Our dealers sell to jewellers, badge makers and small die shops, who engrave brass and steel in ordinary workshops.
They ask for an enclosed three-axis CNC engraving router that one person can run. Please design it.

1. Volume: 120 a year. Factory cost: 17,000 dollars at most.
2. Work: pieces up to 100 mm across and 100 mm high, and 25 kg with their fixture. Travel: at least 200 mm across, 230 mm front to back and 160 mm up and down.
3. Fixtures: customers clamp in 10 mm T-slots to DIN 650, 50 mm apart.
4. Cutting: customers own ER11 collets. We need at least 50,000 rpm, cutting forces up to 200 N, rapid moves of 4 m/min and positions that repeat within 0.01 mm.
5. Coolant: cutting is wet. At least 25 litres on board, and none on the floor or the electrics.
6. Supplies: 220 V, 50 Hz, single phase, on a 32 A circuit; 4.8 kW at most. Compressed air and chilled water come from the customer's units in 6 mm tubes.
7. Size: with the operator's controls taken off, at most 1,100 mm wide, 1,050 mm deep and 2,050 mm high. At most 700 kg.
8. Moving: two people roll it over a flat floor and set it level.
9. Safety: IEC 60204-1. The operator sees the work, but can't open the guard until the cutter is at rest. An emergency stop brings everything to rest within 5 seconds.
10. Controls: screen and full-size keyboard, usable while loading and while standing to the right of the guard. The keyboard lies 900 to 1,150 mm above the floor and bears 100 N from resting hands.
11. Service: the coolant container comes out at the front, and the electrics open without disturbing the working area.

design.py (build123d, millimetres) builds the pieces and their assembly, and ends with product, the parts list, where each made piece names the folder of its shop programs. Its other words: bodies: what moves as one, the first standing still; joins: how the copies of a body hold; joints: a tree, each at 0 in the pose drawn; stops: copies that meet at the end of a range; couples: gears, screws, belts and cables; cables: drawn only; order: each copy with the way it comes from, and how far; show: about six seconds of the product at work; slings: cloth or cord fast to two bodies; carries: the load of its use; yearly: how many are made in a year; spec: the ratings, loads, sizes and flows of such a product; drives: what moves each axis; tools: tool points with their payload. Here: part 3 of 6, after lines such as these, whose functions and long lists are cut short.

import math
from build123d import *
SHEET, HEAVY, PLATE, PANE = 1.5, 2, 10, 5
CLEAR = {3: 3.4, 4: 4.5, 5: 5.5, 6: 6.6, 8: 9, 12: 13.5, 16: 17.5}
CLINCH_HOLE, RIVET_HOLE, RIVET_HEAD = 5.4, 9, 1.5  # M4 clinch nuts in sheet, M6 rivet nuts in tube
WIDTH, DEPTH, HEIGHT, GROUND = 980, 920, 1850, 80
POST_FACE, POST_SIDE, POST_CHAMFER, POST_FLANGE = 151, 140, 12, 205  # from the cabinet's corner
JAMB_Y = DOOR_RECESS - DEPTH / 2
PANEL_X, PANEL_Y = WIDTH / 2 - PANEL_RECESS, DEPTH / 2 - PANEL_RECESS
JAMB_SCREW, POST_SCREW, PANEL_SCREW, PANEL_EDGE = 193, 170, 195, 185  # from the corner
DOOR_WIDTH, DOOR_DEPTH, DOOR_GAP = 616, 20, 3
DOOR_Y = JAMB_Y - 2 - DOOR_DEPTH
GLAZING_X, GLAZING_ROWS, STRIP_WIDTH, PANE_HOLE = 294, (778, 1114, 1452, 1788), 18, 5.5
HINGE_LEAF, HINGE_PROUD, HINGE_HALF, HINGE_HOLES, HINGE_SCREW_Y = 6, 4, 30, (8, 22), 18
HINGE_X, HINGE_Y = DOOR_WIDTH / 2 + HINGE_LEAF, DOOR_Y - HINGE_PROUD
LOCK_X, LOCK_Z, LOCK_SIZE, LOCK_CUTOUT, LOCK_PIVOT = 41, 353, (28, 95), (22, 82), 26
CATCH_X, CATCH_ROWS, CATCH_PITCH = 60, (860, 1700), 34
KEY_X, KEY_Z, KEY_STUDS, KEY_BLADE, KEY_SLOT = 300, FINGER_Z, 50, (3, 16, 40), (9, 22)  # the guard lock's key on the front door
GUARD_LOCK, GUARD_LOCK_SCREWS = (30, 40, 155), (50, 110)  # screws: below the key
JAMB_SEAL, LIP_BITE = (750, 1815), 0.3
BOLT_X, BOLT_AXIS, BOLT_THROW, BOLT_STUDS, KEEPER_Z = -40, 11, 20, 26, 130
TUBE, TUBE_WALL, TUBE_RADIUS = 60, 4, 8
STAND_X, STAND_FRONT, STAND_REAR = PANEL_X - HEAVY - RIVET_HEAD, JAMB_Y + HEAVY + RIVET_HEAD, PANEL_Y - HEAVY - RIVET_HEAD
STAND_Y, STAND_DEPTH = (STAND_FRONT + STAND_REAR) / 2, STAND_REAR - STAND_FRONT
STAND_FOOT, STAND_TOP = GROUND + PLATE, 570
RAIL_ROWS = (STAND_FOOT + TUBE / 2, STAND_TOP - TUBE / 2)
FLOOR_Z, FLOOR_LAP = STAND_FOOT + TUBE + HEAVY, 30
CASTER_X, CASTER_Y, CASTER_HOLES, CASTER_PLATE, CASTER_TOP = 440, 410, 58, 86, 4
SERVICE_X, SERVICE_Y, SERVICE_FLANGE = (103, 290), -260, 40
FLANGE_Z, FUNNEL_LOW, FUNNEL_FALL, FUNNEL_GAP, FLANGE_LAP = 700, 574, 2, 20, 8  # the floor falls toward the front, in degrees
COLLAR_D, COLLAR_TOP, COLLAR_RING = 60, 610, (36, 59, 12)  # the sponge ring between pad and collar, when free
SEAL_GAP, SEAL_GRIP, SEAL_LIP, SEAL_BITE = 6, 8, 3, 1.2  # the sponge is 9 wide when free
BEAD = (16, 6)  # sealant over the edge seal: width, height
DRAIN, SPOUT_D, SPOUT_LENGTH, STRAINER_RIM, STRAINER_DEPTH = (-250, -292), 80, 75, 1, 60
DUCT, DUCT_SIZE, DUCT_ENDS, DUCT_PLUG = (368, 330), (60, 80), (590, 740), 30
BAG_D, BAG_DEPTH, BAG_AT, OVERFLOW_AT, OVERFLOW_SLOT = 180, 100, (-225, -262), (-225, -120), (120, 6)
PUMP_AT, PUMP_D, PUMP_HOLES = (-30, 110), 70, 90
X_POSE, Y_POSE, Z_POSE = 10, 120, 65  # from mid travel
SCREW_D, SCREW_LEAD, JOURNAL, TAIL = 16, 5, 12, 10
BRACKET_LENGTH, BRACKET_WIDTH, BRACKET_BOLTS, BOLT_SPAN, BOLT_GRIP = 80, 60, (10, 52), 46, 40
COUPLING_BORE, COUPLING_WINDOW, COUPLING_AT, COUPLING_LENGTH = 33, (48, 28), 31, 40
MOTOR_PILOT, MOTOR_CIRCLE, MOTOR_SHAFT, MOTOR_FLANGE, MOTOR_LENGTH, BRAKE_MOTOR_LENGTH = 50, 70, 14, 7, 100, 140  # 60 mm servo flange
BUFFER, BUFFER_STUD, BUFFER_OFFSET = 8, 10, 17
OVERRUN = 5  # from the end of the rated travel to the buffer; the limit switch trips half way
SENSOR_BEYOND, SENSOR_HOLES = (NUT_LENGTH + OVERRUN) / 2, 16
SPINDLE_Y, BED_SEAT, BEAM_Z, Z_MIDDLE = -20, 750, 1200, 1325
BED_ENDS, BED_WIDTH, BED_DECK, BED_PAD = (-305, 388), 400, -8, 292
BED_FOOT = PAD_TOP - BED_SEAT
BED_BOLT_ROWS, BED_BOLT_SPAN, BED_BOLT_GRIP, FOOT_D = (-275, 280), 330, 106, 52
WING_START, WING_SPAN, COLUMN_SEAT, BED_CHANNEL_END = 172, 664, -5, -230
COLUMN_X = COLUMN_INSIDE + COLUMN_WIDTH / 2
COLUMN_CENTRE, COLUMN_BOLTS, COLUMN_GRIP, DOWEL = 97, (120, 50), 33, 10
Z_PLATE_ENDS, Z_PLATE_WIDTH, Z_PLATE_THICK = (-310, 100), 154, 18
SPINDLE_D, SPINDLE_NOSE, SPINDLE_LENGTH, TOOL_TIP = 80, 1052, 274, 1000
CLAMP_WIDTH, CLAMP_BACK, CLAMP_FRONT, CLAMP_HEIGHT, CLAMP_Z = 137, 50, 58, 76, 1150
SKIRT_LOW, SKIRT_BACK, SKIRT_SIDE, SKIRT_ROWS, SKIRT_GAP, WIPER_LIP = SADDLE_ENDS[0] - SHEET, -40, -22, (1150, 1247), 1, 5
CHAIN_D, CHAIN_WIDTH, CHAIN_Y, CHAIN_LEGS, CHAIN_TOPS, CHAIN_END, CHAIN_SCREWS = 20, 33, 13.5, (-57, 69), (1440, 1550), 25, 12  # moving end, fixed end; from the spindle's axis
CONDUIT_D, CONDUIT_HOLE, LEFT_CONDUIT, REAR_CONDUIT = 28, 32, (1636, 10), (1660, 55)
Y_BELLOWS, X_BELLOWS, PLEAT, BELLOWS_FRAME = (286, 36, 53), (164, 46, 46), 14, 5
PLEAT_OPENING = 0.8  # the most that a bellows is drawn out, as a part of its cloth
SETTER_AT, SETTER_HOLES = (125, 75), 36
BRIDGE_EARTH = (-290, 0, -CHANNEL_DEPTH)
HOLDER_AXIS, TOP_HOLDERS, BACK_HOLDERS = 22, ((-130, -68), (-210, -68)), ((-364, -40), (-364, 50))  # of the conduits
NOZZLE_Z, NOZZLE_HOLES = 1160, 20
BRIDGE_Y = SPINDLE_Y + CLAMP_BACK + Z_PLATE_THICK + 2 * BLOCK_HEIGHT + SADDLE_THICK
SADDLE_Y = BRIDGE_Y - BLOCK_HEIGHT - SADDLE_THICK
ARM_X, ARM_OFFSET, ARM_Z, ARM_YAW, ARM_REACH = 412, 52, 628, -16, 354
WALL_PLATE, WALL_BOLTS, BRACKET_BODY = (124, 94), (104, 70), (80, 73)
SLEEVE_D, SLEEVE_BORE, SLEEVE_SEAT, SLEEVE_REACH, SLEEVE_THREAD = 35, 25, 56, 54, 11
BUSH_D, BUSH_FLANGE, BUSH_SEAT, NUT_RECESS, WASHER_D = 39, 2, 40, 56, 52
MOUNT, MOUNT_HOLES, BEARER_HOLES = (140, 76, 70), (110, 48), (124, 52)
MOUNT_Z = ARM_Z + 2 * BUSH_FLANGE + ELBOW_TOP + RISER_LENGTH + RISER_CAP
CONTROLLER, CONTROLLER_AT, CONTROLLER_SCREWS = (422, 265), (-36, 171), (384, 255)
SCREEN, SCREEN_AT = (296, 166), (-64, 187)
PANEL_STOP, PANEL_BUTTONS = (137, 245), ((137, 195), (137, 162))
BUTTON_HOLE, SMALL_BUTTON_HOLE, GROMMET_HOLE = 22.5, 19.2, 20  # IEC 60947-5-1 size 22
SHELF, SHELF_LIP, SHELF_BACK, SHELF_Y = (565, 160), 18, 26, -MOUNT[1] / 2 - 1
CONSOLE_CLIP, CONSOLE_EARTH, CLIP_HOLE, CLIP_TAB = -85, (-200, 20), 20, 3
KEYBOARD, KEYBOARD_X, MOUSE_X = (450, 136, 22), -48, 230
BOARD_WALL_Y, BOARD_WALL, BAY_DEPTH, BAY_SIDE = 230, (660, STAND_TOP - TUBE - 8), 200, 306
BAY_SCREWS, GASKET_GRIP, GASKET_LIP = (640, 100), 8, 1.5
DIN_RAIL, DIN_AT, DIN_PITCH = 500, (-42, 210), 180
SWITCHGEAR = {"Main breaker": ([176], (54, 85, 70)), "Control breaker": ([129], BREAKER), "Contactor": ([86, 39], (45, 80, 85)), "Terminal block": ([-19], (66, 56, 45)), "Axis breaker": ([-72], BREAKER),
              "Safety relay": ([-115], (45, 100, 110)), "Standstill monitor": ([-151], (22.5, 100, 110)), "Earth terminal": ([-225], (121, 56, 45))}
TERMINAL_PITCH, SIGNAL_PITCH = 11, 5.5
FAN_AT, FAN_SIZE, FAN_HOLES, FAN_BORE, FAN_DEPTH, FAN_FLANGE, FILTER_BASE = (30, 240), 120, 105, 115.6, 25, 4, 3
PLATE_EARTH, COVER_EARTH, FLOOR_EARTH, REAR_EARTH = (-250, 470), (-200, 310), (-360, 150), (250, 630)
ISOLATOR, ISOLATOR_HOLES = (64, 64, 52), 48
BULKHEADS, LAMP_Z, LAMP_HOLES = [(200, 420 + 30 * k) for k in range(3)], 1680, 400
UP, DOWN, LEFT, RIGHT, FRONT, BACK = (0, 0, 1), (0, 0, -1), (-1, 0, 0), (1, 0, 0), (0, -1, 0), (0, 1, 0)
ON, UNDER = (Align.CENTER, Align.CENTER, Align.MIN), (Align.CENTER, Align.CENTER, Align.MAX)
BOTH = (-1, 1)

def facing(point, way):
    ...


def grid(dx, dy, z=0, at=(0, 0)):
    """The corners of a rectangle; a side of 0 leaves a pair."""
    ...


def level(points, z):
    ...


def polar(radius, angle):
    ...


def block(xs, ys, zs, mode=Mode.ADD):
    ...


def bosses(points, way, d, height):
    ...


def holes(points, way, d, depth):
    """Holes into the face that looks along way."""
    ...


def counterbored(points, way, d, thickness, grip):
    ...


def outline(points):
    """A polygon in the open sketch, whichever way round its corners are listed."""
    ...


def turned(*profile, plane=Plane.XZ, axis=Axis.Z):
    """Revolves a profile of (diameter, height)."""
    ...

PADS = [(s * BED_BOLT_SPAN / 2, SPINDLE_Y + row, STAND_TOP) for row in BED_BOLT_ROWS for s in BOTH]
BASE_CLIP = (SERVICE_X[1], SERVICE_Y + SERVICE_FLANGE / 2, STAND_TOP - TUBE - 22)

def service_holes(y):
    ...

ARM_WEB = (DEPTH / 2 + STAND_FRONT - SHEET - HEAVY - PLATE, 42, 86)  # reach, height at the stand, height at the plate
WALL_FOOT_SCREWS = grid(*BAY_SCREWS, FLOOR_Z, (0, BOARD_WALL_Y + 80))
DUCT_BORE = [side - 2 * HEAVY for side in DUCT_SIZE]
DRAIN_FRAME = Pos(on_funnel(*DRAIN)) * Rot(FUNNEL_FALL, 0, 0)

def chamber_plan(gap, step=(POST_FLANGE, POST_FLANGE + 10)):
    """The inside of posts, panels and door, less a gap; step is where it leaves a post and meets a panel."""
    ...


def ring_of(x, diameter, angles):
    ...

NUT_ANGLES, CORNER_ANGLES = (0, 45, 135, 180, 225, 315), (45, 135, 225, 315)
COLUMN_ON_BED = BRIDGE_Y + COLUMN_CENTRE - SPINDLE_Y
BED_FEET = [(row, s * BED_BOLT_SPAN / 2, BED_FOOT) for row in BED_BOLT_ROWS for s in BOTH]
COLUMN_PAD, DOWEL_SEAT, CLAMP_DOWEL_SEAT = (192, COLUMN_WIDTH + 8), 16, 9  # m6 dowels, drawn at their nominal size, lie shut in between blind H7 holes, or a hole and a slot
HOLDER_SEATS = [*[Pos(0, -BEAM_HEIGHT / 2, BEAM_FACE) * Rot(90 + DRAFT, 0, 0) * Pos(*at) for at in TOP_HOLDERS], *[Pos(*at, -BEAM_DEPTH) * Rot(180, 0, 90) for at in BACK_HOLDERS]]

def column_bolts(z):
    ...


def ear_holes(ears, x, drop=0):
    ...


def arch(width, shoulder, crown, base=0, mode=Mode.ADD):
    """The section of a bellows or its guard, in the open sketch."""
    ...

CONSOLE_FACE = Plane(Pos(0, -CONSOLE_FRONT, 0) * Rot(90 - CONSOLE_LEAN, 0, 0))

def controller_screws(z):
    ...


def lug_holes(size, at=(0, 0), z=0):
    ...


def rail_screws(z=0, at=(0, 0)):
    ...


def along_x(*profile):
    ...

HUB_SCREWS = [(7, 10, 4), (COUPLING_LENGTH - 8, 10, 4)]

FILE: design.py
def make_coupling():
    end = COUPLING_LENGTH
    with BuildPart() as coupling:
        along_x((TAIL, 0), (30, 0), (30, 14), (24, 14), (24, 16), (30, 16), (30, 22), (24, 22), (24, 24), (30, 24), (30, end), (MOTOR_SHAFT, end), (MOTOR_SHAFT, 17), (TAIL, 17))
        counterbored(level(HUB_SCREWS, 15), UP, 3, 15, HUB_SCREWS[0][2])
        holes(level(HUB_SCREWS, 0), UP, 3, 15)
        for xs in ((0, 14), (24, end)):
            block(xs, (0, 15), (-0.5, 0.5), Mode.SUBTRACT)
    return coupling.part


def make_buffer():
    with BuildPart() as buffer:
        turned((0, -BUFFER_STUD), (4, -BUFFER_STUD), (4, 0), (10, 0), (10, 1.5), (8.4, BUFFER), (0, BUFFER))
    return buffer.part


MOTOR_SOCKETS = ((-14, -12), (14, -12))


def make_servo_motor(length):
    with BuildPart() as motor:
        with BuildSketch(Plane.YZ):
            RectangleRounded(BRACKET_WIDTH, BRACKET_WIDTH, 3)
        extrude(amount=MOTOR_FLANGE)
        with BuildSketch(Plane.YZ):
            Rectangle(BRACKET_WIDTH, 39)
            Rectangle(39, BRACKET_WIDTH)
        extrude(amount=length - 24)
        along_x((0, -3), (MOTOR_PILOT, -3), (MOTOR_PILOT, 0), (56, 0), (56, length - 2), (52, length), (0, length))
        bosses([(length, *at) for at in MOTOR_SOCKETS], RIGHT, 12, 6)
        holes([(-3, 0, 0)], LEFT, MOTOR_SHAFT + 0.1, 76)
        holes([(12, 0, 0)], LEFT, 31, 50)
        holes(ring_of(MOTOR_FLANGE, MOTOR_CIRCLE, CORNER_ANGLES), RIGHT, CLEAR[5], MOTOR_FLANGE)
    return motor.part


def make_servo_rotor():
    with BuildPart() as rotor:
        along_x((0, -30), (MOTOR_SHAFT - 1, -30), (MOTOR_SHAFT, -29.5), (MOTOR_SHAFT, 12.1), (30, 12.1), (30, 61.9), (MOTOR_SHAFT, 61.9), (MOTOR_SHAFT, 72), (0, 72))
    return rotor.part


def make_limit_switch():
    with BuildPart() as switch:
        block((-9, 9), (-15, 15), (0, 10))
        counterbored(grid(0, SENSOR_HOLES, 10), UP, 3, 10, 6)
    return switch.part


def make_bellows(length, shape, frame_holes, ears, stroke):
    """From its frame on the slide, at x = 0, to its frame on the guard; stroke is how much longer it gets."""
    width, shoulder, crown = shape
    pleats = math.ceil((length + stroke + OVERRUN - 2 * BELLOWS_FRAME) / (2 * (PLEAT - 0.5) * PLEAT_OPENING))

    def skin(x, inset, wall):
        with BuildSketch(Plane.YZ.offset(x)) as section:
            arch(width - 2 * inset, shoulder - inset, crown - inset, 1)
            arch(width - 2 * (inset + wall), shoulder - inset - wall, crown - inset - wall, mode=Mode.SUBTRACT)
        return section.sketch

    with BuildPart() as bellows:
        step = (length - 2 * BELLOWS_FRAME) / (2 * pleats)
        loft([skin(BELLOWS_FRAME + k * step, 0.5 + k % 2 * (PLEAT - 0.5), 1) for k in range(2 * pleats + 1)], ruled=True)
        for x in (0, length - BELLOWS_FRAME):
            extrude(skin(x, 0, PLEAT + 2), BELLOWS_FRAME, dir=RIGHT)
        for _, y, z in ear_holes(ears, 0):
            block((0, BELLOWS_FRAME), (y - 16 * math.copysign(1, y), y + 8 * math.copysign(1, y)), (z - 14, z + 6))
        holes(ear_holes(ears, 0), LEFT, CLEAR[4], BELLOWS_FRAME)
        holes(ear_holes(frame_holes, length), RIGHT, 4, BELLOWS_FRAME)
    return bellows.part


PORT_CIRCLE, HOSE_ANGLE = 28, 162
SPINDLE_PORTS = [polar(PORT_CIRCLE, HOSE_ANGLE + k * 360 / 7) for k in range(1, 7)]


def make_spindle():
    with BuildPart() as spindle:
        turned((30.1, 0), (56, 0), (62, 3), (62, 14), (SPINDLE_D - 2, 14), (SPINDLE_D, 15), (SPINDLE_D, SPINDLE_LENGTH - 2), (SPINDLE_D - 4, SPINDLE_LENGTH), (0, SPINDLE_LENGTH),
               (0, 201), (30.1, 201), (30.1, 160), (39, 160), (39, 70), (30.1, 70))
        bosses(level(SPINDLE_PORTS, SPINDLE_LENGTH), UP, 13, 10)
    return spindle.part


HOLDER_TAPER = ((22.2, -3), (13.4, 27))  # ISO 20, 7:24


def make_spindle_shaft():
    with BuildPart() as shaft:
        turned((0, 50), (13, 50), (13, 27), *HOLDER_TAPER[::-1], (30, -3), (30, 70.1), (38, 70.1), (38, 159.9), (30, 159.9), (30, 200), (0, 200))
    return shaft.part


def slits(z0, z1, cuts, turn=0):
    with Locations(*[Pos(0, 0, z0) * Rot(0, 0, (k + turn) * 180 / cuts) for k in range(cuts)]):
        Box(20, 0.3, z1 - z0, align=ON, mode=Mode.SUBTRACT)


def make_drawbar_gripper():
    """Its fingers close on the holder's pull stud."""
    with BuildPart() as gripper:
        turned((0, 50), (11, 50), (11, 35.5), (9.4, 35.5), (7.8, 37.5), (7.8, 38), (9.4, 38), (9.4, 49.2), (0, 49.2))
        slits(35, 48, 2)
    return gripper.part


def make_tool_holder():
    with BuildPart() as holder:
        turned((0, 42), (7, 42), (9, 40), (9, 38), (6, 38), (6, 29), (9, 29), (9, 27), *HOLDER_TAPER[::-1], (22.2, -4), (33, -4), (33, -6), (29, -7), (29, -9), (33, -10), (33, -12), (14, -12), (14, -27), (11, -27), (7.4, -14), (7.4, -10), (0, -10))
    return holder.part


def make_collet():
    with BuildPart() as collet:
        turned((3.94, -14), (7.4, -14), (11, -27), (11, -30), (7.5, -30), (7.5, -32), (3.94, -32))  # ER11
        slits(-32, -16, 4)
        slits(-29, -14, 4, 0.5)
    return collet.part


def make_collet_nut():
    with BuildPart() as nut:
        turned((14, -20), (19, -20), (19, -30), (16, -32), (8, -32), (8, -30), (14, -30))
    return nut.part


def make_cutter():
    with BuildPart() as cutter:
        turned((0, 0), (0.2, 0), (4, 7), (4, 40), (0, 40))
        block((0.1, 3), (-3, 3), (0, 10), Mode.SUBTRACT)
    return cutter.part


NOZZLE_PATH = [(-10, 0, -20), (-22, -7, -42), (-54, -34, -75), (-35, -51, -110), (12, -59, -134)]
NOZZLE_AT = (-X_POSE - Z_PLATE_WIDTH / 2, SPINDLE_Y + CLAMP_BACK + Z_PLATE_THICK / 2, NOZZLE_Z)


def make_coolant_nozzle():
    """Bent by hand so that its jet meets the cutter's tip."""
    aim = Vector(-X_POSE, SPINDLE_Y, TOOL_TIP) - Vector(NOZZLE_AT) - Vector(NOZZLE_PATH[-1])
    with BuildLine() as path:
        Spline(*NOZZLE_PATH, tangents=(DOWN, aim))
    hose, links = path.edge(), 14
    with BuildPart() as nozzle:
        block((-18, 0), (-9, 9), (-20, 17))
        bosses([(-10, 0, 17)], UP, 10, 8)
        for k in range(links):
            start, end = hose @ (k / links), hose @ ((k + 1) / links)
            with Locations(facing(start - (end - start) * 0.2, end - start)):
                Cone(8, 4.5, (end - start).length * 1.3, align=ON)
        with Locations(facing(hose @ 0.98, hose % 1)):
            Cone(7, 2, 24, align=ON)
        holes([(-18, 0, k * NOZZLE_HOLES / 2) for k in BOTH], LEFT, CLEAR[4], 18)
    return nozzle.part


def make_tool_setter():
    with BuildPart() as setter:
        block((-24, 24), (-13, 13), (0, 5))
        turned((0, 5), (24, 5), (24, 34), (12, 34), (12, 42), (20, 42), (20, 48), (0, 48))
        holes(grid(SETTER_HOLES, 0, 5), UP, CLEAR[4], 5)
    return setter.part


HOLDER_BASE = 4

def make_conduit_holder():
    """The conduit snaps in over its screw, along x."""
    with BuildPart() as holder:
        block((-10, 10), (-11, 11), (0, HOLDER_AXIS))
        bosses([(-10, 0, HOLDER_AXIS)], RIGHT, CONDUIT_D + 7, 20)
        holes([(10, 0, HOLDER_AXIS)], RIGHT, CONDUIT_D + 0.5, 20)
        block((-10, 10), (-11, 11), (HOLDER_AXIS, 2 * HOLDER_AXIS), Mode.SUBTRACT)
        holes([(0, 0, HOLDER_AXIS)], UP, 11, HOLDER_AXIS - HOLDER_BASE)
        Hole(CLEAR[5] / 2)
    return holder.part


def make_cable_clamp():
    """Presses a row of cables, which run along x, on to the face that it is screwed to."""
    with BuildPart() as clamp:
        block((-6, 6), (-14, 14), (0, 9))
        block((-6, 6), (14, CLIP_HOLE + 6), (0, CLIP_TAB))
        block((-6, 6), (-11.5, 11.5), (0, 6.2), Mode.SUBTRACT)
        holes([(0, CLIP_HOLE, CLIP_TAB)], UP, CLEAR[4], CLIP_TAB)
    return clamp.part


def make_edge_seal():
    """Pushed on round the funnel's flange. The walls squeeze it by a third; only as much of that is drawn as their sheet hides."""
    wall, edge, lip = (chamber_plan(gap) for gap in (-SEAL_BITE, SEAL_GAP, SEAL_GAP + SEAL_GRIP))
    with BuildPart() as seal:
        with BuildSketch(Plane.XY.offset(-SEAL_LIP)):
            add(wall)
            add(lip, mode=Mode.SUBTRACT)
        extrude(amount=SHEET + 2 * SEAL_LIP)
        extrude(edge, SHEET, dir=UP, mode=Mode.SUBTRACT)
    return seal.part


def make_sealant_bead():
    """Gunned over the edge seal on to every fixed wall and into the steps between posts and panels; it is smoothed flat."""
    wall = chamber_plan(0, [POST_FLANGE - HEAVY] * 2)
    lip, toe = (chamber_plan(gap) for gap in (SEAL_GAP + SEAL_GRIP, BEAD[0]))
    with BuildPart() as bead:
        for outside, z in ((lip, 0), (wall, SEAL_LIP)):
            with BuildSketch(Plane.XY.offset(z)):
                add(outside)
                add(toe, mode=Mode.SUBTRACT)
                Rectangle(WIDTH - 2 * POST_FLANGE, DEPTH / 2, align=(Align.CENTER, Align.MAX), mode=Mode.SUBTRACT)
            extrude(amount=BEAD[1] - z)
    return bead.part


def make_jamb_seal():
    """Its steel core clips on to the jamb's edge, which lies along z; its lip bears on the door's pane."""
    pane = DOOR_Y + SHEET + PANE - JAMB_Y
    zs = [k * (JAMB_SEAL[1] - JAMB_SEAL[0]) / 2 for k in BOTH]
    with BuildPart() as seal:
        block((-3, 2.5), (-1.5, HEAVY + 1.5), zs)
        block((0, 5.5), (HEAVY, HEAVY + 1.5), zs)
        block((-3, -1.8), (pane - LIP_BITE, 0), zs)
        block((0, 6), (0, HEAVY), zs, Mode.SUBTRACT)
    return seal.part


def make_z_wiper():
    """Its steel core clips on to the skirt's front edge; its lip runs on the Z plate's back."""
    ys = (-Z_PLATE_WIDTH / 2, Z_PLATE_WIDTH / 2)
    with BuildPart() as wiper:
        block((-2.5, 2.5), ys, (-6, 2))
        block((-0.6, 0.6), ys, (0, WIPER_LIP + LIP_BITE))
        block((-SHEET / 2, SHEET / 2), ys, (-6, 0), Mode.SUBTRACT)
    return wiper.part


def make_bay_gasket():
    """Clips on round the electrical bay's rim. Rear posts and rear cover squeeze it by a third; only as much of that is drawn as their sheet hides."""
    (width, top), rim, post = BOARD_WALL, BOARD_WALL_Y + BAY_DEPTH, WIDTH / 2 - POST_FLANGE
    with BuildPart() as gasket:
        for grow, mode in ((GASKET_LIP, Mode.ADD), (-HEAVY - GASKET_LIP, Mode.SUBTRACT)):
            block([k * (BAY_SIDE + HEAVY + grow) for k in BOTH], (rim - GASKET_GRIP, PANEL_Y + SEAL_BITE), (FLOOR_Z - grow, top + grow), mode)
        for s, z in zip(BOTH, (FLOOR_Z, top)):
            block((-width / 2, width / 2), (0, rim), (z, z - s * HEAVY), Mode.SUBTRACT)
            block((s * BAY_SIDE, s * (BAY_SIDE + HEAVY)), (0, rim), (FLOOR_Z, top), Mode.SUBTRACT)
            block((s * post, s * width / 2), (PANEL_Y - HEAVY + SEAL_BITE, DEPTH / 2), (0, HEIGHT), Mode.SUBTRACT)
    return gasket.part


def make_duct_plug(ways, middle, thick):
    """Pierced for each cable and tube."""
    with BuildPart() as plug:
        with BuildSketch():
            RectangleRounded(*DUCT_BORE, HEAVY)
            for (x, y), d in ways:
                with Locations((x - middle[0], y - middle[1])):
                    Circle(d / 2, mode=Mode.SUBTRACT)
        extrude(amount=-thick)
    return plug.part


def make_chain_end(points, way):
    """The lines are tied down where they pass it."""
    x, y = CHAIN_D / 2, CHAIN_WIDTH / 2
    reach = points[0][1] - 5 * (way == LEFT)
    with BuildPart() as end:
        block((-x - 1.5, x + 1.5), (min(-y - 1.5, reach), max(y + 1.5, reach)), (-CHAIN_END, 0))
        block((-x, x), (-y, y), (-CHAIN_END, 0), Mode.SUBTRACT)
        holes(points, way, 4, 8)
    return end.part


# ---------------------------------------------------------------- Bought fittings

WHEEL_AT, WHEEL_D, CASTER_PAD = (20, 0, 28 - GROUND), 50, -28


def make_caster():
    """Stands on its screw-down pad, with the wheel just off the floor."""
    with BuildPart() as caster:
        with BuildSketch():
            RectangleRounded(73, 73, 7)
        extrude(amount=-CASTER_TOP)
        Cylinder(30, 16, align=UNDER)
        with BuildSketch(Plane.XZ) as side:
            outline([(-28, -16), (28, -16), (44, -48), (34, -66), (-44, -66), (-48, -48)])
            fillet(side.vertices(), 6)
        extrude(amount=20, both=True)
        holes([(WHEEL_AT[0], 13, WHEEL_AT[2])], BACK, WHEEL_D + 4, 26)
        holes([(WHEEL_AT[0], 20, WHEEL_AT[2])], BACK, 8, 40)
        bosses([(CASTER_PAD, 0, -GROUND)], UP, 42, 10)
        bosses([(CASTER_PAD, 0, -GROUND)], UP, 14, 16)
        holes(grid(CASTER_HOLES, CASTER_HOLES), UP, CLEAR[6], CASTER_TOP)
    return caster.part


def make_caster_axle():
    with BuildPart() as axle:
        turned((0, -24), (12, -24), (19, -20), (8, -20), (8, 20), (19, 20), (12, 24), (0, 24))
    return axle.part


HINGE_FOOT = [(0, JAMB_Y - HINGE_Y, -h) for h in HINGE_HOLES]
HINGE_SIDE = [(HINGE_LEAF, HINGE_SCREW_Y, h) for h in HINGE_HOLES]


def make_hinge_post_half():
    with BuildPart() as half:
        turned((0, -HINGE_HALF), (11, -HINGE_HALF), (11, 0), (5, 0), (5, HINGE_HALF + 0.1), (9, HINGE_HALF + 0.1), (9, HINGE_HALF + 2), (0, HINGE_HALF + 2))
        block((-4.5, 4.5), (0, JAMB_Y - HINGE_Y), (-HINGE_HALF, -0.5))
        holes(HINGE_FOOT, BACK, 4, 8)
    return half.part


def make_hinge_door_half():
    with BuildPart() as half:
        Cylinder(5.5, HINGE_HALF, align=ON)
        block((0, HINGE_LEAF), (0, HINGE_PROUD + DOOR_DEPTH), (0, HINGE_HALF))
        Hole(2.55)
        holes(HINGE_SIDE, RIGHT, 4, HINGE_LEAF)
    return half.part


def make_door_catch(height):
    with BuildPart() as catch:
        block((-23, 23), (-7, 7), (0, 3))
        block((-12, 12), (-7, 7), (0, height))
        holes(grid(CATCH_PITCH, 0, 3), UP, CLEAR[4], 3)
    return catch.part


GUARD_LOCK_HOLES = [(0, 0, -drop) for drop in GUARD_LOCK_SCREWS]
GUARD_LOCK_LEAD = (6, GUARD_LOCK[1] / 2, 10 - GUARD_LOCK[2])


def make_door_switch():
    """Its origin is the mouth of the key's slot, on the jamb's back."""
    (width, depth, height), (x, y, z) = GUARD_LOCK, GUARD_LOCK_LEAD
    with BuildPart() as switch:
        block((x - width / 2, x + width / 2), (0, depth), (z + 15, z + 15 + height))
        bosses([(x, y, z)], UP, 16, 15)
        Box(KEY_SLOT[0], 2 * 28, KEY_SLOT[1], mode=Mode.SUBTRACT)
        holes(GUARD_LOCK_HOLES, FRONT, 4, 10)
    return switch.part


def make_door_key():
    """The guard lock's bolt drops into its eye."""
    (thick, width, length), x = KEY_BLADE, KEY_X - GLAZING_X
    with BuildPart() as key:
        block((-STRIP_WIDTH / 2, STRIP_WIDTH / 2), (-KEY_STUDS / 2 - 7, KEY_STUDS / 2 + 7), (-HEAVY, 0))
        block((x - thick / 2, x + thick / 2), (-width / 2, width / 2), (-length, 0))
        block((0, STRIP_WIDTH), (-width / 4, width / 4), (4 - length, 12 - length), Mode.SUBTRACT)
        holes(grid(0, KEY_STUDS), UP, CLEAR[4], HEAVY)
    return key.part


def make_bolt_case():
    with BuildPart() as case:
        block((-19, 19), (-35, 35), (0, 2))
        block((-6.5, 6.5), (-35, 35), (0, BOLT_AXIS + 6))
        holes([(0, 35, BOLT_AXIS)], BACK, 8.3, 70)
        block((-2.6, 2.6), (-BOLT_THROW / 2 - 2.5, BOLT_THROW / 2 + 2.5), (BOLT_AXIS, BOLT_AXIS + 6), Mode.SUBTRACT)
        holes(grid(BOLT_STUDS, 0, 2), UP, CLEAR[4], 2)
    return case.part


def make_door_bolt():
    with BuildPart() as bolt:
        bosses([(0, -51, BOLT_AXIS)], BACK, 8, 66)
        chamfer(bolt.edges().filter_by(GeomType.CIRCLE), 1)
        bosses([(0, -BOLT_THROW / 2, BOLT_AXIS)], UP, 5, 8)
        bosses([(0, -BOLT_THROW / 2, BOLT_AXIS + 7)], UP, 10, 6)
    return bolt.part


CAM_DEPTH = DOOR_DEPTH + 1


def make_lock_body():
    with BuildPart() as body:
        with BuildSketch():
            with Locations((0, -LOCK_PIVOT)):
                SlotOverall(LOCK_SIZE[1], LOCK_SIZE[0], rotation=90)
        extrude(amount=4)
        with BuildSketch():
            with Locations((0, -LOCK_PIVOT)):
                SlotOverall(LOCK_CUTOUT[1] - 0.6, LOCK_CUTOUT[0] - 0.6, rotation=90)
        extrude(amount=-1.2)
        Cylinder(10, 14, align=UNDER)
        Hole(6.05)
    return body.part


def make_lock_handle():
    with BuildPart() as handle:
        with BuildSketch(Plane.XY.offset(4.1)):
            with Locations((0, -LOCK_PIVOT)):
                SlotOverall(LOCK_SIZE[1] - 16, 18, rotation=90)
        extrude(amount=7)
        chamfer(handle.faces().sort_by(Axis.Z)[-1].edges(), 2)
        turned((0, 5), (12, 5), (12, -14.1), (15, -14.1), (15, -CAM_DEPTH), (0, -CAM_DEPTH))
        block((-3.5, 3.5), (-3.5, 3.5), (-CAM_DEPTH - 2.5, -CAM_DEPTH))
        holes([(0, 0, -CAM_DEPTH - 2.5)], DOWN, 5, 12)
    return handle.part


def make_lock_cam():
    with BuildPart() as cam:
        with BuildSketch():
            with Locations((-LOCK_X / 2 - 1, 0)):
                SlotOverall(LOCK_X + 22, 20)
            Rectangle(7.1, 7.1, mode=Mode.SUBTRACT)
        extrude(amount=-3)
    return cam.part


def make_pivot_bush():
    with BuildPart() as bush:
        turned((SLEEVE_D, BUSH_FLANGE - BUSH_SEAT), (BUSH_D, BUSH_FLANGE - BUSH_SEAT), (BUSH_D, 0), (47, 0), (47, BUSH_FLANGE), (SLEEVE_D, BUSH_FLANGE))
    return bush.part


def make_pivot_nut():
    with BuildPart() as nut:
        turned((SLEEVE_D, 0), (WASHER_D, 0), (WASHER_D, 8), (SLEEVE_D, 8))
        holes([(*polar(22, a), 8) for a in CORNER_ANGLES], UP, 4, 5)
    return nut.part


def make_hole_plug(d):
    with BuildPart() as plug:
        turned((0, 1.5), (d + 4, 1.5), (d + 4, 0), (d + 0.4, 0), (d + 0.4, -3), (d - 1, -4), (d - 3, -4), (d - 3, 0), (0, 0))
    return plug.part


def make_drain_strainer():
    """A basket that lies flush in the drain, and lifts out by its bar; only the holes in its bottom are drawn."""
    d = SPOUT_D - 2 * HEAVY - 1
    with BuildPart() as strainer:
        turned((d - 2, 0), (SPOUT_D - 0.5, 0), (SPOUT_D - 0.5, -STRAINER_RIM), (d, -STRAINER_RIM), (d - 10, -STRAINER_DEPTH), (0, -STRAINER_DEPTH), (0, 1 - STRAINER_DEPTH), (d - 12, 1 - STRAINER_DEPTH))
        bosses([(1.2 - d / 2, 0, -6)], RIGHT, 4, d - 2.4)
        holes([(6 * i, 6 * j, -STRAINER_DEPTH) for i in range(-4, 5) for j in range(-4, 5) if math.hypot(i, j) < 4.6], DOWN, 4, 1)
    return strainer.part


def make_filter_bag():
    with BuildPart() as bag:
        turned((BAG_D - 4, 4), (BAG_D + 12, 4), (BAG_D + 12, 0), (BAG_D, 0), (BAG_D - 10, -BAG_DEPTH), (0, -BAG_DEPTH), (0, 2 - BAG_DEPTH), (BAG_D - 14, 2 - BAG_DEPTH))
    return bag.part


PUMP_OUTLET, PUMP_HEIGHT = 44, 110


def make_coolant_pump():
    with BuildPart() as pump:
        turned((0, -195), (PUMP_D, -195), (PUMP_D, -160), (40, -150), (40, 0), (106, 0), (106, 5), (72, 5), (72, PUMP_HEIGHT - 6), (60, PUMP_HEIGHT), (0, PUMP_HEIGHT))
        bosses([(0, PUMP_OUTLET, 5)], UP, 10, 18)
        holes(grid(PUMP_HOLES, 0, 5), UP, CLEAR[4], 5)
    return pump.part


# ---------------------------------------------------------------- Bought electrics

LUG = 3


def unit_case(size):
    """A case with a fixing lug above and below."""
    w, h, d = size
    block((-w / 2, w / 2), (-h / 2, h / 2), (0, d))
    block((-15, 15), (-h / 2 - 12, h / 2 + 12), (0, LUG))
    holes(lug_holes(size, z=LUG), UP, CLEAR[4], LUG)


DRIVE_SOCKETS = {"supply": 65, "bus": 39, "torque off": 13, "encoder": -13, "brake": -39, "motor": -65}


def make_drive_unit(size):
    """A servo drive or the inverter: finned sink behind, sockets in front."""
    w, h, d = size
    with BuildPart() as drive:
        unit_case(size)
        with Locations((0, 0, 22)):
            with GridLocations(8, 1, int(w // 8) - 1, 1):
                Box(5, h, 30, mode=Mode.SUBTRACT)
        for y in DRIVE_SOCKETS.values():
            block((-14, 14), (y - 10, y + 10), (d, d + 6))
    return drive.part


def make_plain_unit(size):
    w, h, d = size
    with BuildPart() as unit:
        unit_case(size)
        for s in BOTH:  # terminals
            block((4 - w / 2, w / 2 - 4), (s * (h / 2 - 16), s * (h / 2 - 4)), (d, d + 6))
    return unit.part


def make_fluid_unit(size):
    """The oiler or the air unit: a head on a back plate, with its bowl below."""
    w, h, d = size
    with BuildPart() as unit:
        unit_case((w, h, LUG))
        block((-w / 2, w / 2), (0, h / 2), (0, d))
        bosses([(0, 0, d / 2 + 4)], FRONT, d - 16, h / 2 - 6)
    return unit.part


def make_din_rail():
    with BuildPart() as rail:
        with BuildSketch(Plane.YZ):
            half = [(13.5, 0), (13.5, 6.5), (17.5, 6.5), (17.5, 7.5), (12.5, 7.5), (12.5, 1)]  # IEC 60715, 35 x 7.5
            outline(half + [(-y, z) for y, z in half[::-1]])
        extrude(amount=DIN_RAIL / 2, both=True)
        holes(rail_screws(1), UP, CLEAR[4], 1)
    return rail.part


def terminal_row(name):
    w, pitch = SWITCHGEAR[name][1][0], SIGNAL_PITCH if name in ("Safety relay", "Standstill monitor") else TERMINAL_PITCH
    count = int(w // pitch)
    return [(k - (count - 1) / 2) * pitch for k in range(count)]


def make_switchgear(name):
    w, h, d = SWITCHGEAR[name][1]
    with BuildPart() as unit:
        block((-w / 2, w / 2), (-h / 2, h / 2), (4, d - 14))
        block((-w / 2, w / 2), (-h / 4, h / 4), (4, d))
        block((-w / 2, w / 2), (-17.5, 17.5), (6.5, 7.5), Mode.SUBTRACT)
        block((-w / 2, w / 2), (-16.7, 16.7), (4, 6.5), Mode.SUBTRACT)
        holes([(x, s * (h / 2 - 7), d - 14) for x in terminal_row(name) for s in BOTH], UP, 4.5, 2)
    return unit.part


WASHER, EARTH_WASHER, EARTH_LUG = 0.8, 0.5, 1


def make_earth_lug():
    with BuildPart() as lug:
        Cylinder(4.75, EARTH_LUG, align=ON)
        block((-2.5, 2.5), (0, 10), (0, EARTH_LUG))
        bosses([(0, 8, 2.8)], BACK, 6, 8)
        Hole(2.15)
    return lug.part


FAN_HOLE, FAN_HUB, FAN_BLADES, FAN_ARMS, FAN_ARM, FAN_WIRE = 4.3, 42, 7, 4, 3.4, 1.5


def make_fan_frame():
    with BuildPart() as frame:
        with BuildSketch(Plane.XY, Plane.XY.offset(FAN_DEPTH - FAN_FLANGE)):
            RectangleRounded(FAN_SIZE, FAN_SIZE, (FAN_SIZE - FAN_HOLES) * 0.42)
        extrude(amount=FAN_FLANGE)
        with Locations((0, 0, FAN_DEPTH / 2)):
            Cylinder(FAN_SIZE / 2 - 0.2, FAN_DEPTH)
            Cylinder(FAN_BORE / 2, FAN_DEPTH, mode=Mode.SUBTRACT)
        with Locations((0, 0, FAN_ARM / 2)):
            Cylinder(FAN_HUB / 2, FAN_ARM)  # motor's base, with the circuit board inside
        reach = (FAN_BORE + 1 - FAN_HUB) / 2 + 1
        for k in range(FAN_ARMS):
            with Locations(Location((0, 0, 0), (0, 0, 360 / FAN_ARMS * k - 90)) * Location((FAN_HUB / 2 - 1 + reach / 2, 0, FAN_ARM / 2))):
                Box(reach, 2 * FAN_WIRE + 1.4, FAN_ARM)
        with Locations(*[(x, y, FAN_DEPTH / 2) for x in (-FAN_HOLES / 2, FAN_HOLES / 2) for y in (-FAN_HOLES / 2, FAN_HOLES / 2)]):
            Cylinder(FAN_HOLE / 2, FAN_DEPTH, mode=Mode.SUBTRACT)
        with Locations((0, -FAN_HUB / 2 + 1 - FAN_SIZE / 2, FAN_WIRE / 2)):
            Box(2 * FAN_WIRE + 0.1, FAN_SIZE, FAN_WIRE + 0.1, mode=Mode.SUBTRACT)  # the leads' channel, out through the flange
    return frame.part


def make_fan_rotor():
    low, high = FAN_ARM + 0.4, FAN_DEPTH - 0.5
    tall, tip = high - low - 0.8, FAN_BORE / 2 - 0.012 * FAN_SIZE - 0.1
    with BuildPart() as blade:
        for r, lean in ((FAN_HUB / 2 - 0.6, 48), (tip + 2, 28)):
            c, s = math.cos(math.radians(lean)), math.sin(math.radians(lean))
            half = tall / s / 2 * 0.94
            with BuildSketch(Plane((r, 0, (low + high) / 2), (0, c, s), (1, 0, 0))):
                with BuildLine():
                    ThreePointArc((-half, 0), (0, half * 0.14 + 0.5 + FAN_SIZE / 150), (half, 0))
                    ThreePointArc((half, 0), (0, half * 0.14), (-half, 0))
                make_face()
        loft()
        with Locations((0, 0, (low + high) / 2)):
            Cylinder(tip, high - low, mode=Mode.INTERSECT)
    with BuildPart() as rotor:
        with Locations((0, 0, (low + high) / 2)):
            Cylinder(FAN_HUB / 2, high - low)
        fillet(rotor.edges().group_by(Axis.Z)[-1], FAN_HUB * 0.04)
        for k in range(FAN_BLADES):
            add(blade.part.rotate(Axis.Z, 360 / FAN_BLADES * k))
    return rotor.part


def make_fan_leads():
    start, end = -FAN_HUB / 2 + 0.9, -FAN_SIZE / 2 - 12  # the first 12 mm of about 300
    with BuildPart() as leads:
        with Locations(*[Location((x, (start + end) / 2, FAN_WIRE / 2), (90, 0, 0)) for x in (-FAN_WIRE / 2, FAN_WIRE / 2)]):
            Cylinder(FAN_WIRE / 2 - 0.02, start - end)
    return leads.part


def make_fan_guard():
    with BuildPart() as guard:
        with BuildSketch():
            RectangleRounded(FAN_SIZE, FAN_SIZE, 6)
            with GridLocations(48, 9, 2, 11):
                SlotOverall(45, 7, mode=Mode.SUBTRACT)
        extrude(amount=-1)
        holes(grid(FAN_HOLES, FAN_HOLES), UP, CLEAR[4], 1)
    return guard.part


def make_inlet_grille():
    """Its filter mat is left out."""
    with BuildPart() as grille:
        with BuildSketch():
            RectangleRounded(125, 125, 6)
            with GridLocations(50, 9, 2, 11):
                SlotOverall(46, 7, mode=Mode.SUBTRACT)
        extrude(amount=10)
        holes([(0, 0, 0)], DOWN, FAN_BORE, 8)
        holes(grid(FAN_HOLES, FAN_HOLES, 10), UP, 9, 10 - FILTER_BASE)
        holes(grid(FAN_HOLES, FAN_HOLES), DOWN, CLEAR[4], FILTER_BASE)
    return grille.part


def make_lamp():
    with BuildPart() as lamp:
        bosses([(-LAMP_HOLES / 2 - 20, 0, -26)], RIGHT, 40, LAMP_HOLES + 40)
        for x, _, _ in grid(LAMP_HOLES, 0):
            block((x - 10, x + 10), (-12, 12), (-16, 0))
        holes(grid(LAMP_HOLES, 0), UP, 4, 12)
    return lamp.part


def make_isolator_knob():
    with BuildPart() as knob:
        with BuildSketch():
            RectangleRounded(*ISOLATOR[:2], 6)
        extrude(amount=4)
        turned((0, -16), (22, -16), (22, 0), (48, 0), (46, 10), (0, 10))
        block((-6, 6), (-22, 22), (10, 18))
        holes(grid(ISOLATOR_HOLES, ISOLATOR_HOLES, 4), UP, CLEAR[4], 4)
    return knob.part


def make_isolator():
    with BuildPart() as isolator:
        with BuildSketch():
            RectangleRounded(*ISOLATOR[:2], 4)
        extrude(amount=ISOLATOR[2])
        holes([(0, 0, 0)], DOWN, BUTTON_HOLE, 18)
        holes(grid(ISOLATOR_HOLES, ISOLATOR_HOLES), DOWN, 4, 10)
    return isolator.part


CONTACT_DEPTH = 45


def make_contact_block(w, h, d):
    with BuildPart() as contacts:
        Cylinder(14.5, 8, align=ON)
        block((-w / 2, w / 2), (-h / 2, h / 2), (8, d))
        holes([(0, 0, 0)], DOWN, 22, 18)
    return contacts.part


def legend_plate():
    block((-15, 15), (0, 30), (0, 1))


BUTTON_D, BUTTON_BARREL, BUTTON_COLLAR, BUTTON_RING, MUSHROOM, MUSHROOM_TOP, MUSHROOM_TRAVEL = 22, 13, (29.5, 11), (29, 6), (40, 19), 39, 5


def make_stop_button():
    d, height = BUTTON_COLLAR
    with BuildPart() as body:
        Cylinder(d / 2, height, align=ON)
        fillet(body.edges().group_by(Axis.Z)[-1], 1.2)
        Cylinder(BUTTON_D / 2, BUTTON_BARREL, align=UNDER)
        holes([(0, 0, height)], UP, 0.82 * BUTTON_D + 0.3, MUSHROOM_TRAVEL + 1)
    return body.part


def make_stop_button_head():
    d, height = MUSHROOM
    with BuildPart() as head:
        bosses([(0, 0, MUSHROOM_TOP - height)], UP, d, height)
        fillet(head.edges().group_by(Axis.Z)[-1], height / 2)
        fillet(head.edges().group_by(Axis.Z)[0], 1.5)
        bosses([(0, 0, BUTTON_COLLAR[1] - 0.8)], UP, 0.82 * BUTTON_D, MUSHROOM_TOP - BUTTON_COLLAR[1] - 2)
        with BuildSketch(Plane.XY.offset(MUSHROOM_TOP)):  # arrows that show the way to turn
            for a in (0, 120, 240):
                SlotArc(CenterArc((0, 0), 0.19 * d, a, 60), 0.035 * d)
                with Locations(Pos(*polar(0.19 * d, a)) * Rot(0, 0, a + 30)):
                    RegularPolygon(0.07 * d, 3)
        extrude(amount=-0.7, mode=Mode.SUBTRACT)
    return head.part


def make_stop_button_nut():
    d, height = BUTTON_RING
    with BuildPart() as nut:
        with Locations((0, 0, -HEAVY - height / 2)):
            Cylinder(d / 2, height)
            with PolarLocations(d / 2, 12):
                Cylinder(0.05 * d, height, mode=Mode.SUBTRACT)
            Cylinder(BUTTON_D / 2, height, mode=Mode.SUBTRACT)
    return nut.part


def make_stop_button_contacts():
    back, width, length = -HEAVY - CONTACT_DEPTH, 10, 38
    with BuildPart() as contacts:
        with BuildSketch(Plane.XY.offset(-BUTTON_BARREL)):
            RectangleRounded(BUTTON_COLLAR[0], BUTTON_COLLAR[0], 2)
        extrude(amount=-6)
        with Locations(*grid(width, 0, back)):
            Box(width - 0.3, length, -back - BUTTON_BARREL - 6, align=ON)
        with Locations(*grid(width, length, back + 8)):  # the wires go in at the blocks' ends
            Box(4.5, 12, 4.5, mode=Mode.SUBTRACT)
        holes(grid(width, length - 10, back), DOWN, 6.5, 3)
        bosses(grid(width, length - 10, back + 1), UP, 5.5, 2.4)
        with Locations(*grid(width, length - 10, back + 1)):
            Box(5.5, 1, 1.6, mode=Mode.SUBTRACT)
    return contacts.part


def make_push_button():
    with BuildPart() as button:
        turned((0, -16), (22, -16), (22, 0), (30, 0), (29, 10), (24, 10), (24, 8), (22, 8), (22, 12), (20, 13), (0, 13))
        legend_plate()
    return button.part


def make_small_button():
    with BuildPart() as button:
        turned((0, -30), (19, -30), (19, 0), (23, 0), (20, 2), (15, 2), (15, 4), (0, 4))
    return button.part


def make_grommet():
    with BuildPart() as grommet:
        turned((15, 2), (25, 2), (25, 0), (GROMMET_HOLE, 0), (GROMMET_HOLE, -HEAVY), (25, -HEAVY), (25, -HEAVY - 2), (15, -HEAVY - 2))
    return grommet.part


BEZEL, CONTROLLER_DEPTH = 4, 42


def make_controller():
    left, right = CONTROLLER_AT[0] - CONTROLLER[0] / 2 + 14, PANEL_STOP[0] - 30
    with BuildPart() as controller:
        with BuildSketch():
            with Locations(CONTROLLER_AT):
                RectangleRounded(*CONTROLLER, 4)
        extrude(amount=BEZEL)
        with BuildSketch(Plane.XY.offset(BEZEL)):
            with Locations(SCREEN_AT):
                RectangleRounded(SCREEN[0] + 18, SCREEN[1] + 18, 4)
        extrude(amount=1.5)
        with Locations((*SCREEN_AT, BEZEL - 2)):
            Box(*SCREEN, 4, align=ON, mode=Mode.SUBTRACT)
        block((left, right), [CONTROLLER_AT[1] + s * (CONTROLLER[1] / 2 - 14) for s in BOTH], (-CONTROLLER_DEPTH, 0))
        holes(controller_screws(BEZEL), UP, CLEAR[4], BEZEL)
        holes([(*PANEL_STOP, BEZEL)], UP, BUTTON_HOLE, BEZEL)
        holes(level(PANEL_BUTTONS, BEZEL), UP, SMALL_BUTTON_HOLE, BEZEL)
    return controller.part


def make_screen():
    with BuildPart() as screen:
        Box(*SCREEN, 2, align=ON)
    return screen.part


def make_keyboard():
    width, depth, height = KEYBOARD
    key = 19
    with BuildPart() as keyboard:
        with BuildSketch():
            RectangleRounded(width, depth, 10)
        extrude(amount=height - 6)
        chamfer(keyboard.faces().sort_by(Axis.Z)[-1].edges(), 3)
        with BuildSketch(Plane.XY.offset(height - 6)):
            for column, row, columns, rows in ((-4, 2.7, 15, 1), (-4, -0.1, 15, 4), (-9.5, -2.6, 4, 1), (1.5, -2.6, 4, 1), (5.5, 1.7, 3, 3), (5.5, -2.6, 3, 1), (5.5, -1.6, 1, 1), (9.4, -0.6, 4, 5)):
                with Locations((column * key, row * key)):
                    with GridLocations(key, key, columns, rows):
                        Rectangle(key - 4, key - 4)
            with Locations((-4 * key, -2.6 * key)):
                Rectangle(7 * key - 4, key - 4)
        extrude(amount=6)
    return keyboard.part


def make_mouse():
    with BuildPart() as mouse:
        with BuildSketch():
            SlotOverall(98, 62, rotation=90)
        extrude(amount=32)
        fillet(mouse.faces().sort_by(Axis.Z)[-1].edges(), 24)
        bosses([(-3, 22, 25)], RIGHT, 20, 6)
    return mouse.part


HANDWHEEL = (76, 32, 62)


def make_handwheel():
    w, d, h = HANDWHEEL
    with BuildPart() as pendant:
        Box(w, d, h, align=ON)
        fillet(pendant.edges().filter_by(Axis.Y), 5)
        bosses([(0, -d / 2, h / 2)], FRONT, 52, 10)
        bosses([(15, -d / 2 - 10, h / 2 + 10)], FRONT, 8, 6)
    return pendant.part


# ---------------------------------------------------------------- Where the copies lie, in the order of assembly

PLACES, BODIES, JOINS, GROUPS, LUGS = {}, {"frame": []}, [], [], {}


def turn_way(frame, way):
    return [round(v, 6) for v in (frame * Pos(*way)).position - frame.position]


def point(frame, *at):
    return [round(v, 3) for v in (frame * Pos(*at)).position]


def join(how, firsts, seconds):
    """Joins copies pair by pair; a single copy is joined to each of the others."""
    count = max(len(firsts), len(seconds))
    JOINS.extend([firsts[k % len(firsts)], seconds[k % len(seconds)], how] for k in range(count))


class Stage:
    """The steps on one bench. Places and ways are given in its frame, and copies go on its body."""

    def __init__(self, name, frame=Location(), body="frame"):
        self.name, self.frame, self.body, self.steps = name, frame, body, []

    def copy(self, piece, place, body=None):
        PLACES.setdefault(piece, []).append(self.frame * place)
        name = f"{piece}-{len(PLACES[piece])}"
        BODIES.setdefault(body or self.body, []).append(name)
        return name

    def step(self, names, way, travel):
        self.steps.append({"put": names, "from": turn_way(self.frame, way), "travel": travel} if self.steps else {"put": names})
        return list(names)

    def put(self, piece, places=(Location(),), way=UP, travel=60, body=None):
        return self.step([self.copy(piece, p, body) for p in places], way, travel)

    def unit(self, parts, place, way=UP, travel=60):
        return self.step([self.copy(piece, place, body) for piece, body in parts], way, travel)

    def screw(self, piece, points, way, body=None):
        return self.put(piece, [facing(p, way) for p in points], way, 10 + int(piece.rpartition("x")[2]) if "x" in piece else 20, body)

    def then(self, *moves):
        """The last step's way goes on by these moves."""
        if moves:
            last = self.steps.pop()
            self.steps.append({"put": last["put"], "path": [[v * last["travel"] for v in last["from"]], *[turn_way(self.frame, m) for m in moves]]})

    def take(self, group, way, travel):
        GROUPS.append({"group": group.name, "steps": group.steps})
        self.step(["@" + group.name], way, travel)


Y_FRAME = Plane((0, SPINDLE_Y, BED_SEAT), x_dir=BACK, z_dir=UP).location
X_FRAME = Plane((0, BRIDGE_Y, BEAM_Z), x_dir=LEFT, z_dir=FRONT).location
Z_FRAME = Plane((-X_POSE, SADDLE_Y, Z_MIDDLE), x_dir=UP, z_dir=FRONT).location
HEAD_FRAME = Pos(-X_POSE, SPINDLE_Y, 0)
DOOR_FRAME = Plane((0, DOOR_Y, 0), x_dir=RIGHT, z_dir=FRONT).location
LEFT_FRAME = Plane((-PANEL_X - SHEET, 0, 0), x_dir=FRONT, z_dir=LEFT).location
RIGHT_FRAME = Plane((PANEL_X + SHEET, 0, 0), x_dir=BACK, z_dir=RIGHT).location
REAR_FRAME = Plane((0, PANEL_Y + SHEET, 0), x_dir=LEFT, z_dir=BACK).location
WALL_FRAME = Plane((0, BOARD_WALL_Y, 0), x_dir=LEFT, z_dir=BACK).location
SERVICE_FRAME = Plane((0, SERVICE_Y, 0), x_dir=RIGHT, z_dir=FRONT).location
BRACKET_FRAME = Pos(ARM_X, -DEPTH / 2 - ARM_OFFSET, ARM_Z)
ARM_FRAME = BRACKET_FRAME * Pos(0, 0, BUSH_FLANGE) * Rot(0, 0, ARM_YAW)
MOUNT_FRAME = ARM_FRAME * Pos(ARM_REACH, 0, MOUNT_Z - ARM_Z - BUSH_FLANGE)
CASE_FRAME = MOUNT_FRAME * Pos(0, 0, MOUNT[2])
FACE_FRAME = CASE_FRAME * CONSOLE_FACE.location
SHELF_FRAME = MOUNT_FRAME * Pos(0, SHELF_Y, HEAVY)
ALONG_X = Plane((0, 0, 0), x_dir=BACK, z_dir=RIGHT).location
AGAINST_X = Plane((0, 0, 0), x_dir=FRONT, z_dir=LEFT).location
SHEET_SCREW, BLUE_STUD = "Button screw M4x8", "Blue stud M4x10"
FROM_THE_FRONT = (-800, 0, 0)  # under the bridge, in the Y axis's frame
machine = Stage("machine")


def clinch(stage, sheet, points, way, onward=()):
    """Nuts pressed into the face of a sheet that looks along way."""
    join("press", stage.put("Clinch nut M4", [facing(p, way) for p in points], way, 10), sheet)
    stage.then(*onward)


def earth(stage, name, sheet, at, way, t, lead=DOWN, stud="Stud M4x10", onward=()):
    """An earth stud on a patch that is left bare, with its toothed washer, ring lug and nut."""
    place = Plane(at, x_dir=Vector(lead).cross(Vector(way)), z_dir=way).location
    join("press", stage.put(stud, [place * Pos(0, 0, -t)], tuple(-Vector(way)), 12), sheet)
    for piece, z in (("Lock washer", 0), ("Earth lug", EARTH_WASHER), ("Nut M4", EARTH_WASHER + EARTH_LUG)):
        stage.put(piece, [place * Pos(0, 0, z)], way, 12)
        stage.then(*onward)
    LUGS[name] = stage.frame * place * Pos(0, 0, EARTH_WASHER)


def post_screws(z):
    """Places and the way they look: front, rear, left, right."""
    sides = [([(s * PANEL_X, k * (DEPTH / 2 - POST_SCREW), z) for k in BOTH], (s, 0, 0)) for s in BOTH]
    return [(grid(WIDTH - 2 * JAMB_SCREW, 0, z, (0, JAMB_Y)), FRONT), (grid(WIDTH - 2 * POST_SCREW, 0, z, (0, PANEL_Y)), BACK), *sides]

def build_stand():
    stand = Stage("stand")
    feet = grid(2 * CASTER_X, 2 * CASTER_Y, GROUND)
    plates = stand.put("Caster plate", [Pos(p) for p in feet])
    legs = stand.put("Leg", [Pos(p) for p in grid(2 * STAND_X - TUBE, STAND_DEPTH - TUBE, STAND_FOOT, (0, STAND_Y))])
    join("weld", legs, plates)
    rails = {}
    for z in RAIL_ROWS:
        front = stand.put("Front rail", [Pos(0, STAND_FRONT + TUBE / 2, z)], FRONT, 150)
        rear = stand.put("Rear rail", [Pos(0, STAND_REAR - TUBE / 2, z)], BACK, 150)
        sides = [stand.put("Side rail", [Plane((s * (STAND_X - TUBE / 2), STAND_Y, z), x_dir=BACK, z_dir=(0, 0, s)).location], (s, 0, 0), 150)[0] for s in BOTH]
        rails[z] = front + rear + sides
        join("weld", legs, front + rear)
        join("weld", legs, sorted(sides * 2))
        if z < FLOOR_Z:
            sheet = Stage("floor")
            floor = sheet.put("Floor", [Pos(0, STAND_Y, FLOOR_Z - HEAVY)])
            clinch(sheet, floor, level(WALL_FOOT_SCREWS, FLOOR_Z - HEAVY), DOWN)
            stand.take(sheet, UP, 500)
            join("weld", floor, rails[z])
            join("weld", stand.put("Bolt keeper", [Pos(BOLT_X, STAND_FRONT, KEEPER_Z)], FRONT), front)
            post = Stage("service bracket")
            bracket = post.put("Service bracket")
            clinch(post, bracket, service_holes(SERVICE_Y + HEAVY), BACK)
            clinch(post, bracket, [Vector(BASE_CLIP) - Vector(HEAVY, 0, CLIP_HOLE)], LEFT)
            stand.take(post, UP, 60)
    bearers = stand.put("Bed rail", [Pos(s * BED_BOLT_SPAN / 2, STAND_Y, RAIL_ROWS[1]) * Rot(0, 0, 90) for s in BOTH], UP, 100)
    join("weld", sorted(bearers * 2), front + rear)
    join("weld", bracket, floor + bearers[1:])
    join("weld", stand.put("Bed pad", [Pos(p) for p in PADS]), bearers)
    webs = stand.put("Arm web", [Pos(ARM_X + s * 30, STAND_FRONT, RAIL_ROWS[1]) * ALONG_X for s in BOTH], FRONT)
    join("weld", webs, [front[0], legs[2]])
    join("weld", stand.put("Arm plate", [Pos(ARM_X, STAND_FRONT - ARM_WEB[0], ARM_Z - WALL_PLATE[1] / 2) * Rot(90, 0, 0)], FRONT), webs)
    earth(stand, "stand", floor, (*FLOOR_EARTH, FLOOR_Z), UP, HEAVY, LEFT)
    for z in RAIL_ROWS:
        for rail, (points, way) in zip(rails[z], post_screws(z)):
            join("press", stand.screw("Rivet nut", [Vector(p) - Vector(way) * (HEAVY + RIVET_HEAD) for p in points], way), [rail])  # knurled and set with a riveter
    for foot in feet:
        axle = Pos(foot) * Pos(WHEEL_AT) * Rot(90, 0, 0)
        stand.step([stand.copy("Caster", Pos(foot)), stand.copy("Caster wheel", axle * Pos(0, 0, -12.5)), stand.copy("Caster axle", axle)], DOWN, 30)
    stand.screw("Cap screw M6x12", [p for x, y, _ in feet for p in grid(CASTER_HOLES, CASTER_HOLES, GROUND - CASTER_TOP, (x, y))], DOWN)
    machine.take(stand, UP, 0)


def build_frame():
    pan = Stage("funnel")
    funnel = pan.put("Funnel")
    collars = pan.put("Funnel collar", [Pos(p) for p in PADS])
    join("weld", collars + pan.put("Drain spout", [DRAIN_FRAME * Pos(0, 0, -STRAINER_RIM)], turn_way(DRAIN_FRAME, DOWN)) + pan.put("Cable duct", [Pos(*DUCT, DUCT_ENDS[0])], UP, 120), funnel)
    join("weld", pan.put("Funnel flange", [Pos(0, 0, FLANGE_Z)]), funnel)
    pan.steps.append({"put": [pan.copy("Edge seal", Pos(0, 0, FLANGE_Z))], "in_place": "wound"})  # pushed on round the edge from a roll
    join("press", pan.put("Duct plug", [Pos(*DUCT, DUCT_ENDS[1])]), ["Cable duct-1"])  # drawn as squeezed, and fitted with the cables
    machine.take(pan, UP, 300)
    rings = machine.put("Collar ring", [Pos(p) for p in level(PADS, COLLAR_TOP - COLLAR_RING[2])])
    join("press", rings, collars + [name for name in BODIES["frame"] if name.startswith("Bed pad")])
    iron = Stage("bed and bridge", Y_FRAME)
    bed = iron.put("Bed")
    join("press", iron.put("Dowel 10x30", [Pos(COLUMN_ON_BED, s * COLUMN_X, COLUMN_SEAT - DOWEL_SEAT) for s in BOTH]), bed)
    build_carriage(iron)
    iron.frame, iron.body = Y_FRAME, "frame"
    iron.put("Bridge", [Y_FRAME.inverse() * X_FRAME], UP, 200)
    iron.screw("Cap screw M12x55", column_bolts(COLUMN_SEAT - COLUMN_GRIP), DOWN)
    machine.take(iron, UP, 200)
    machine.frame = Y_FRAME
    machine.put("Cap screw M16x130", [Pos(p) for p in level(BED_FEET, BED_FOOT + BED_BOLT_GRIP)], UP, 240)
    machine.then(FROM_THE_FRONT)
    join("press", machine.screw("Bolt plug", level(BED_FEET, BED_DECK), UP), bed)
    machine.frame = DRAIN_FRAME
    join("rests", machine.put("Drain strainer", travel=100), ["Drain spout-1"])
    build_table(machine)
    machine.frame, machine.body = X_FRAME, "frame"
    for seat in HOLDER_SEATS:
        machine.put("Conduit holder", [seat], turn_way(seat, UP))
        machine.put("Button screw M5x12", [seat * Pos(0, 0, HOLDER_BASE)], turn_way(seat, UP))
    for piece, z in (("Lock washer", 0), ("Earth lug", EARTH_WASHER), (SHEET_SCREW, EARTH_WASHER + EARTH_LUG)):
        machine.put(piece, [Pos(BRIDGE_EARTH) * Pos(0, 0, z) * Rot(0, 0, 90)])
    LUGS["bridge"] = PLACES["Earth lug"][-1]
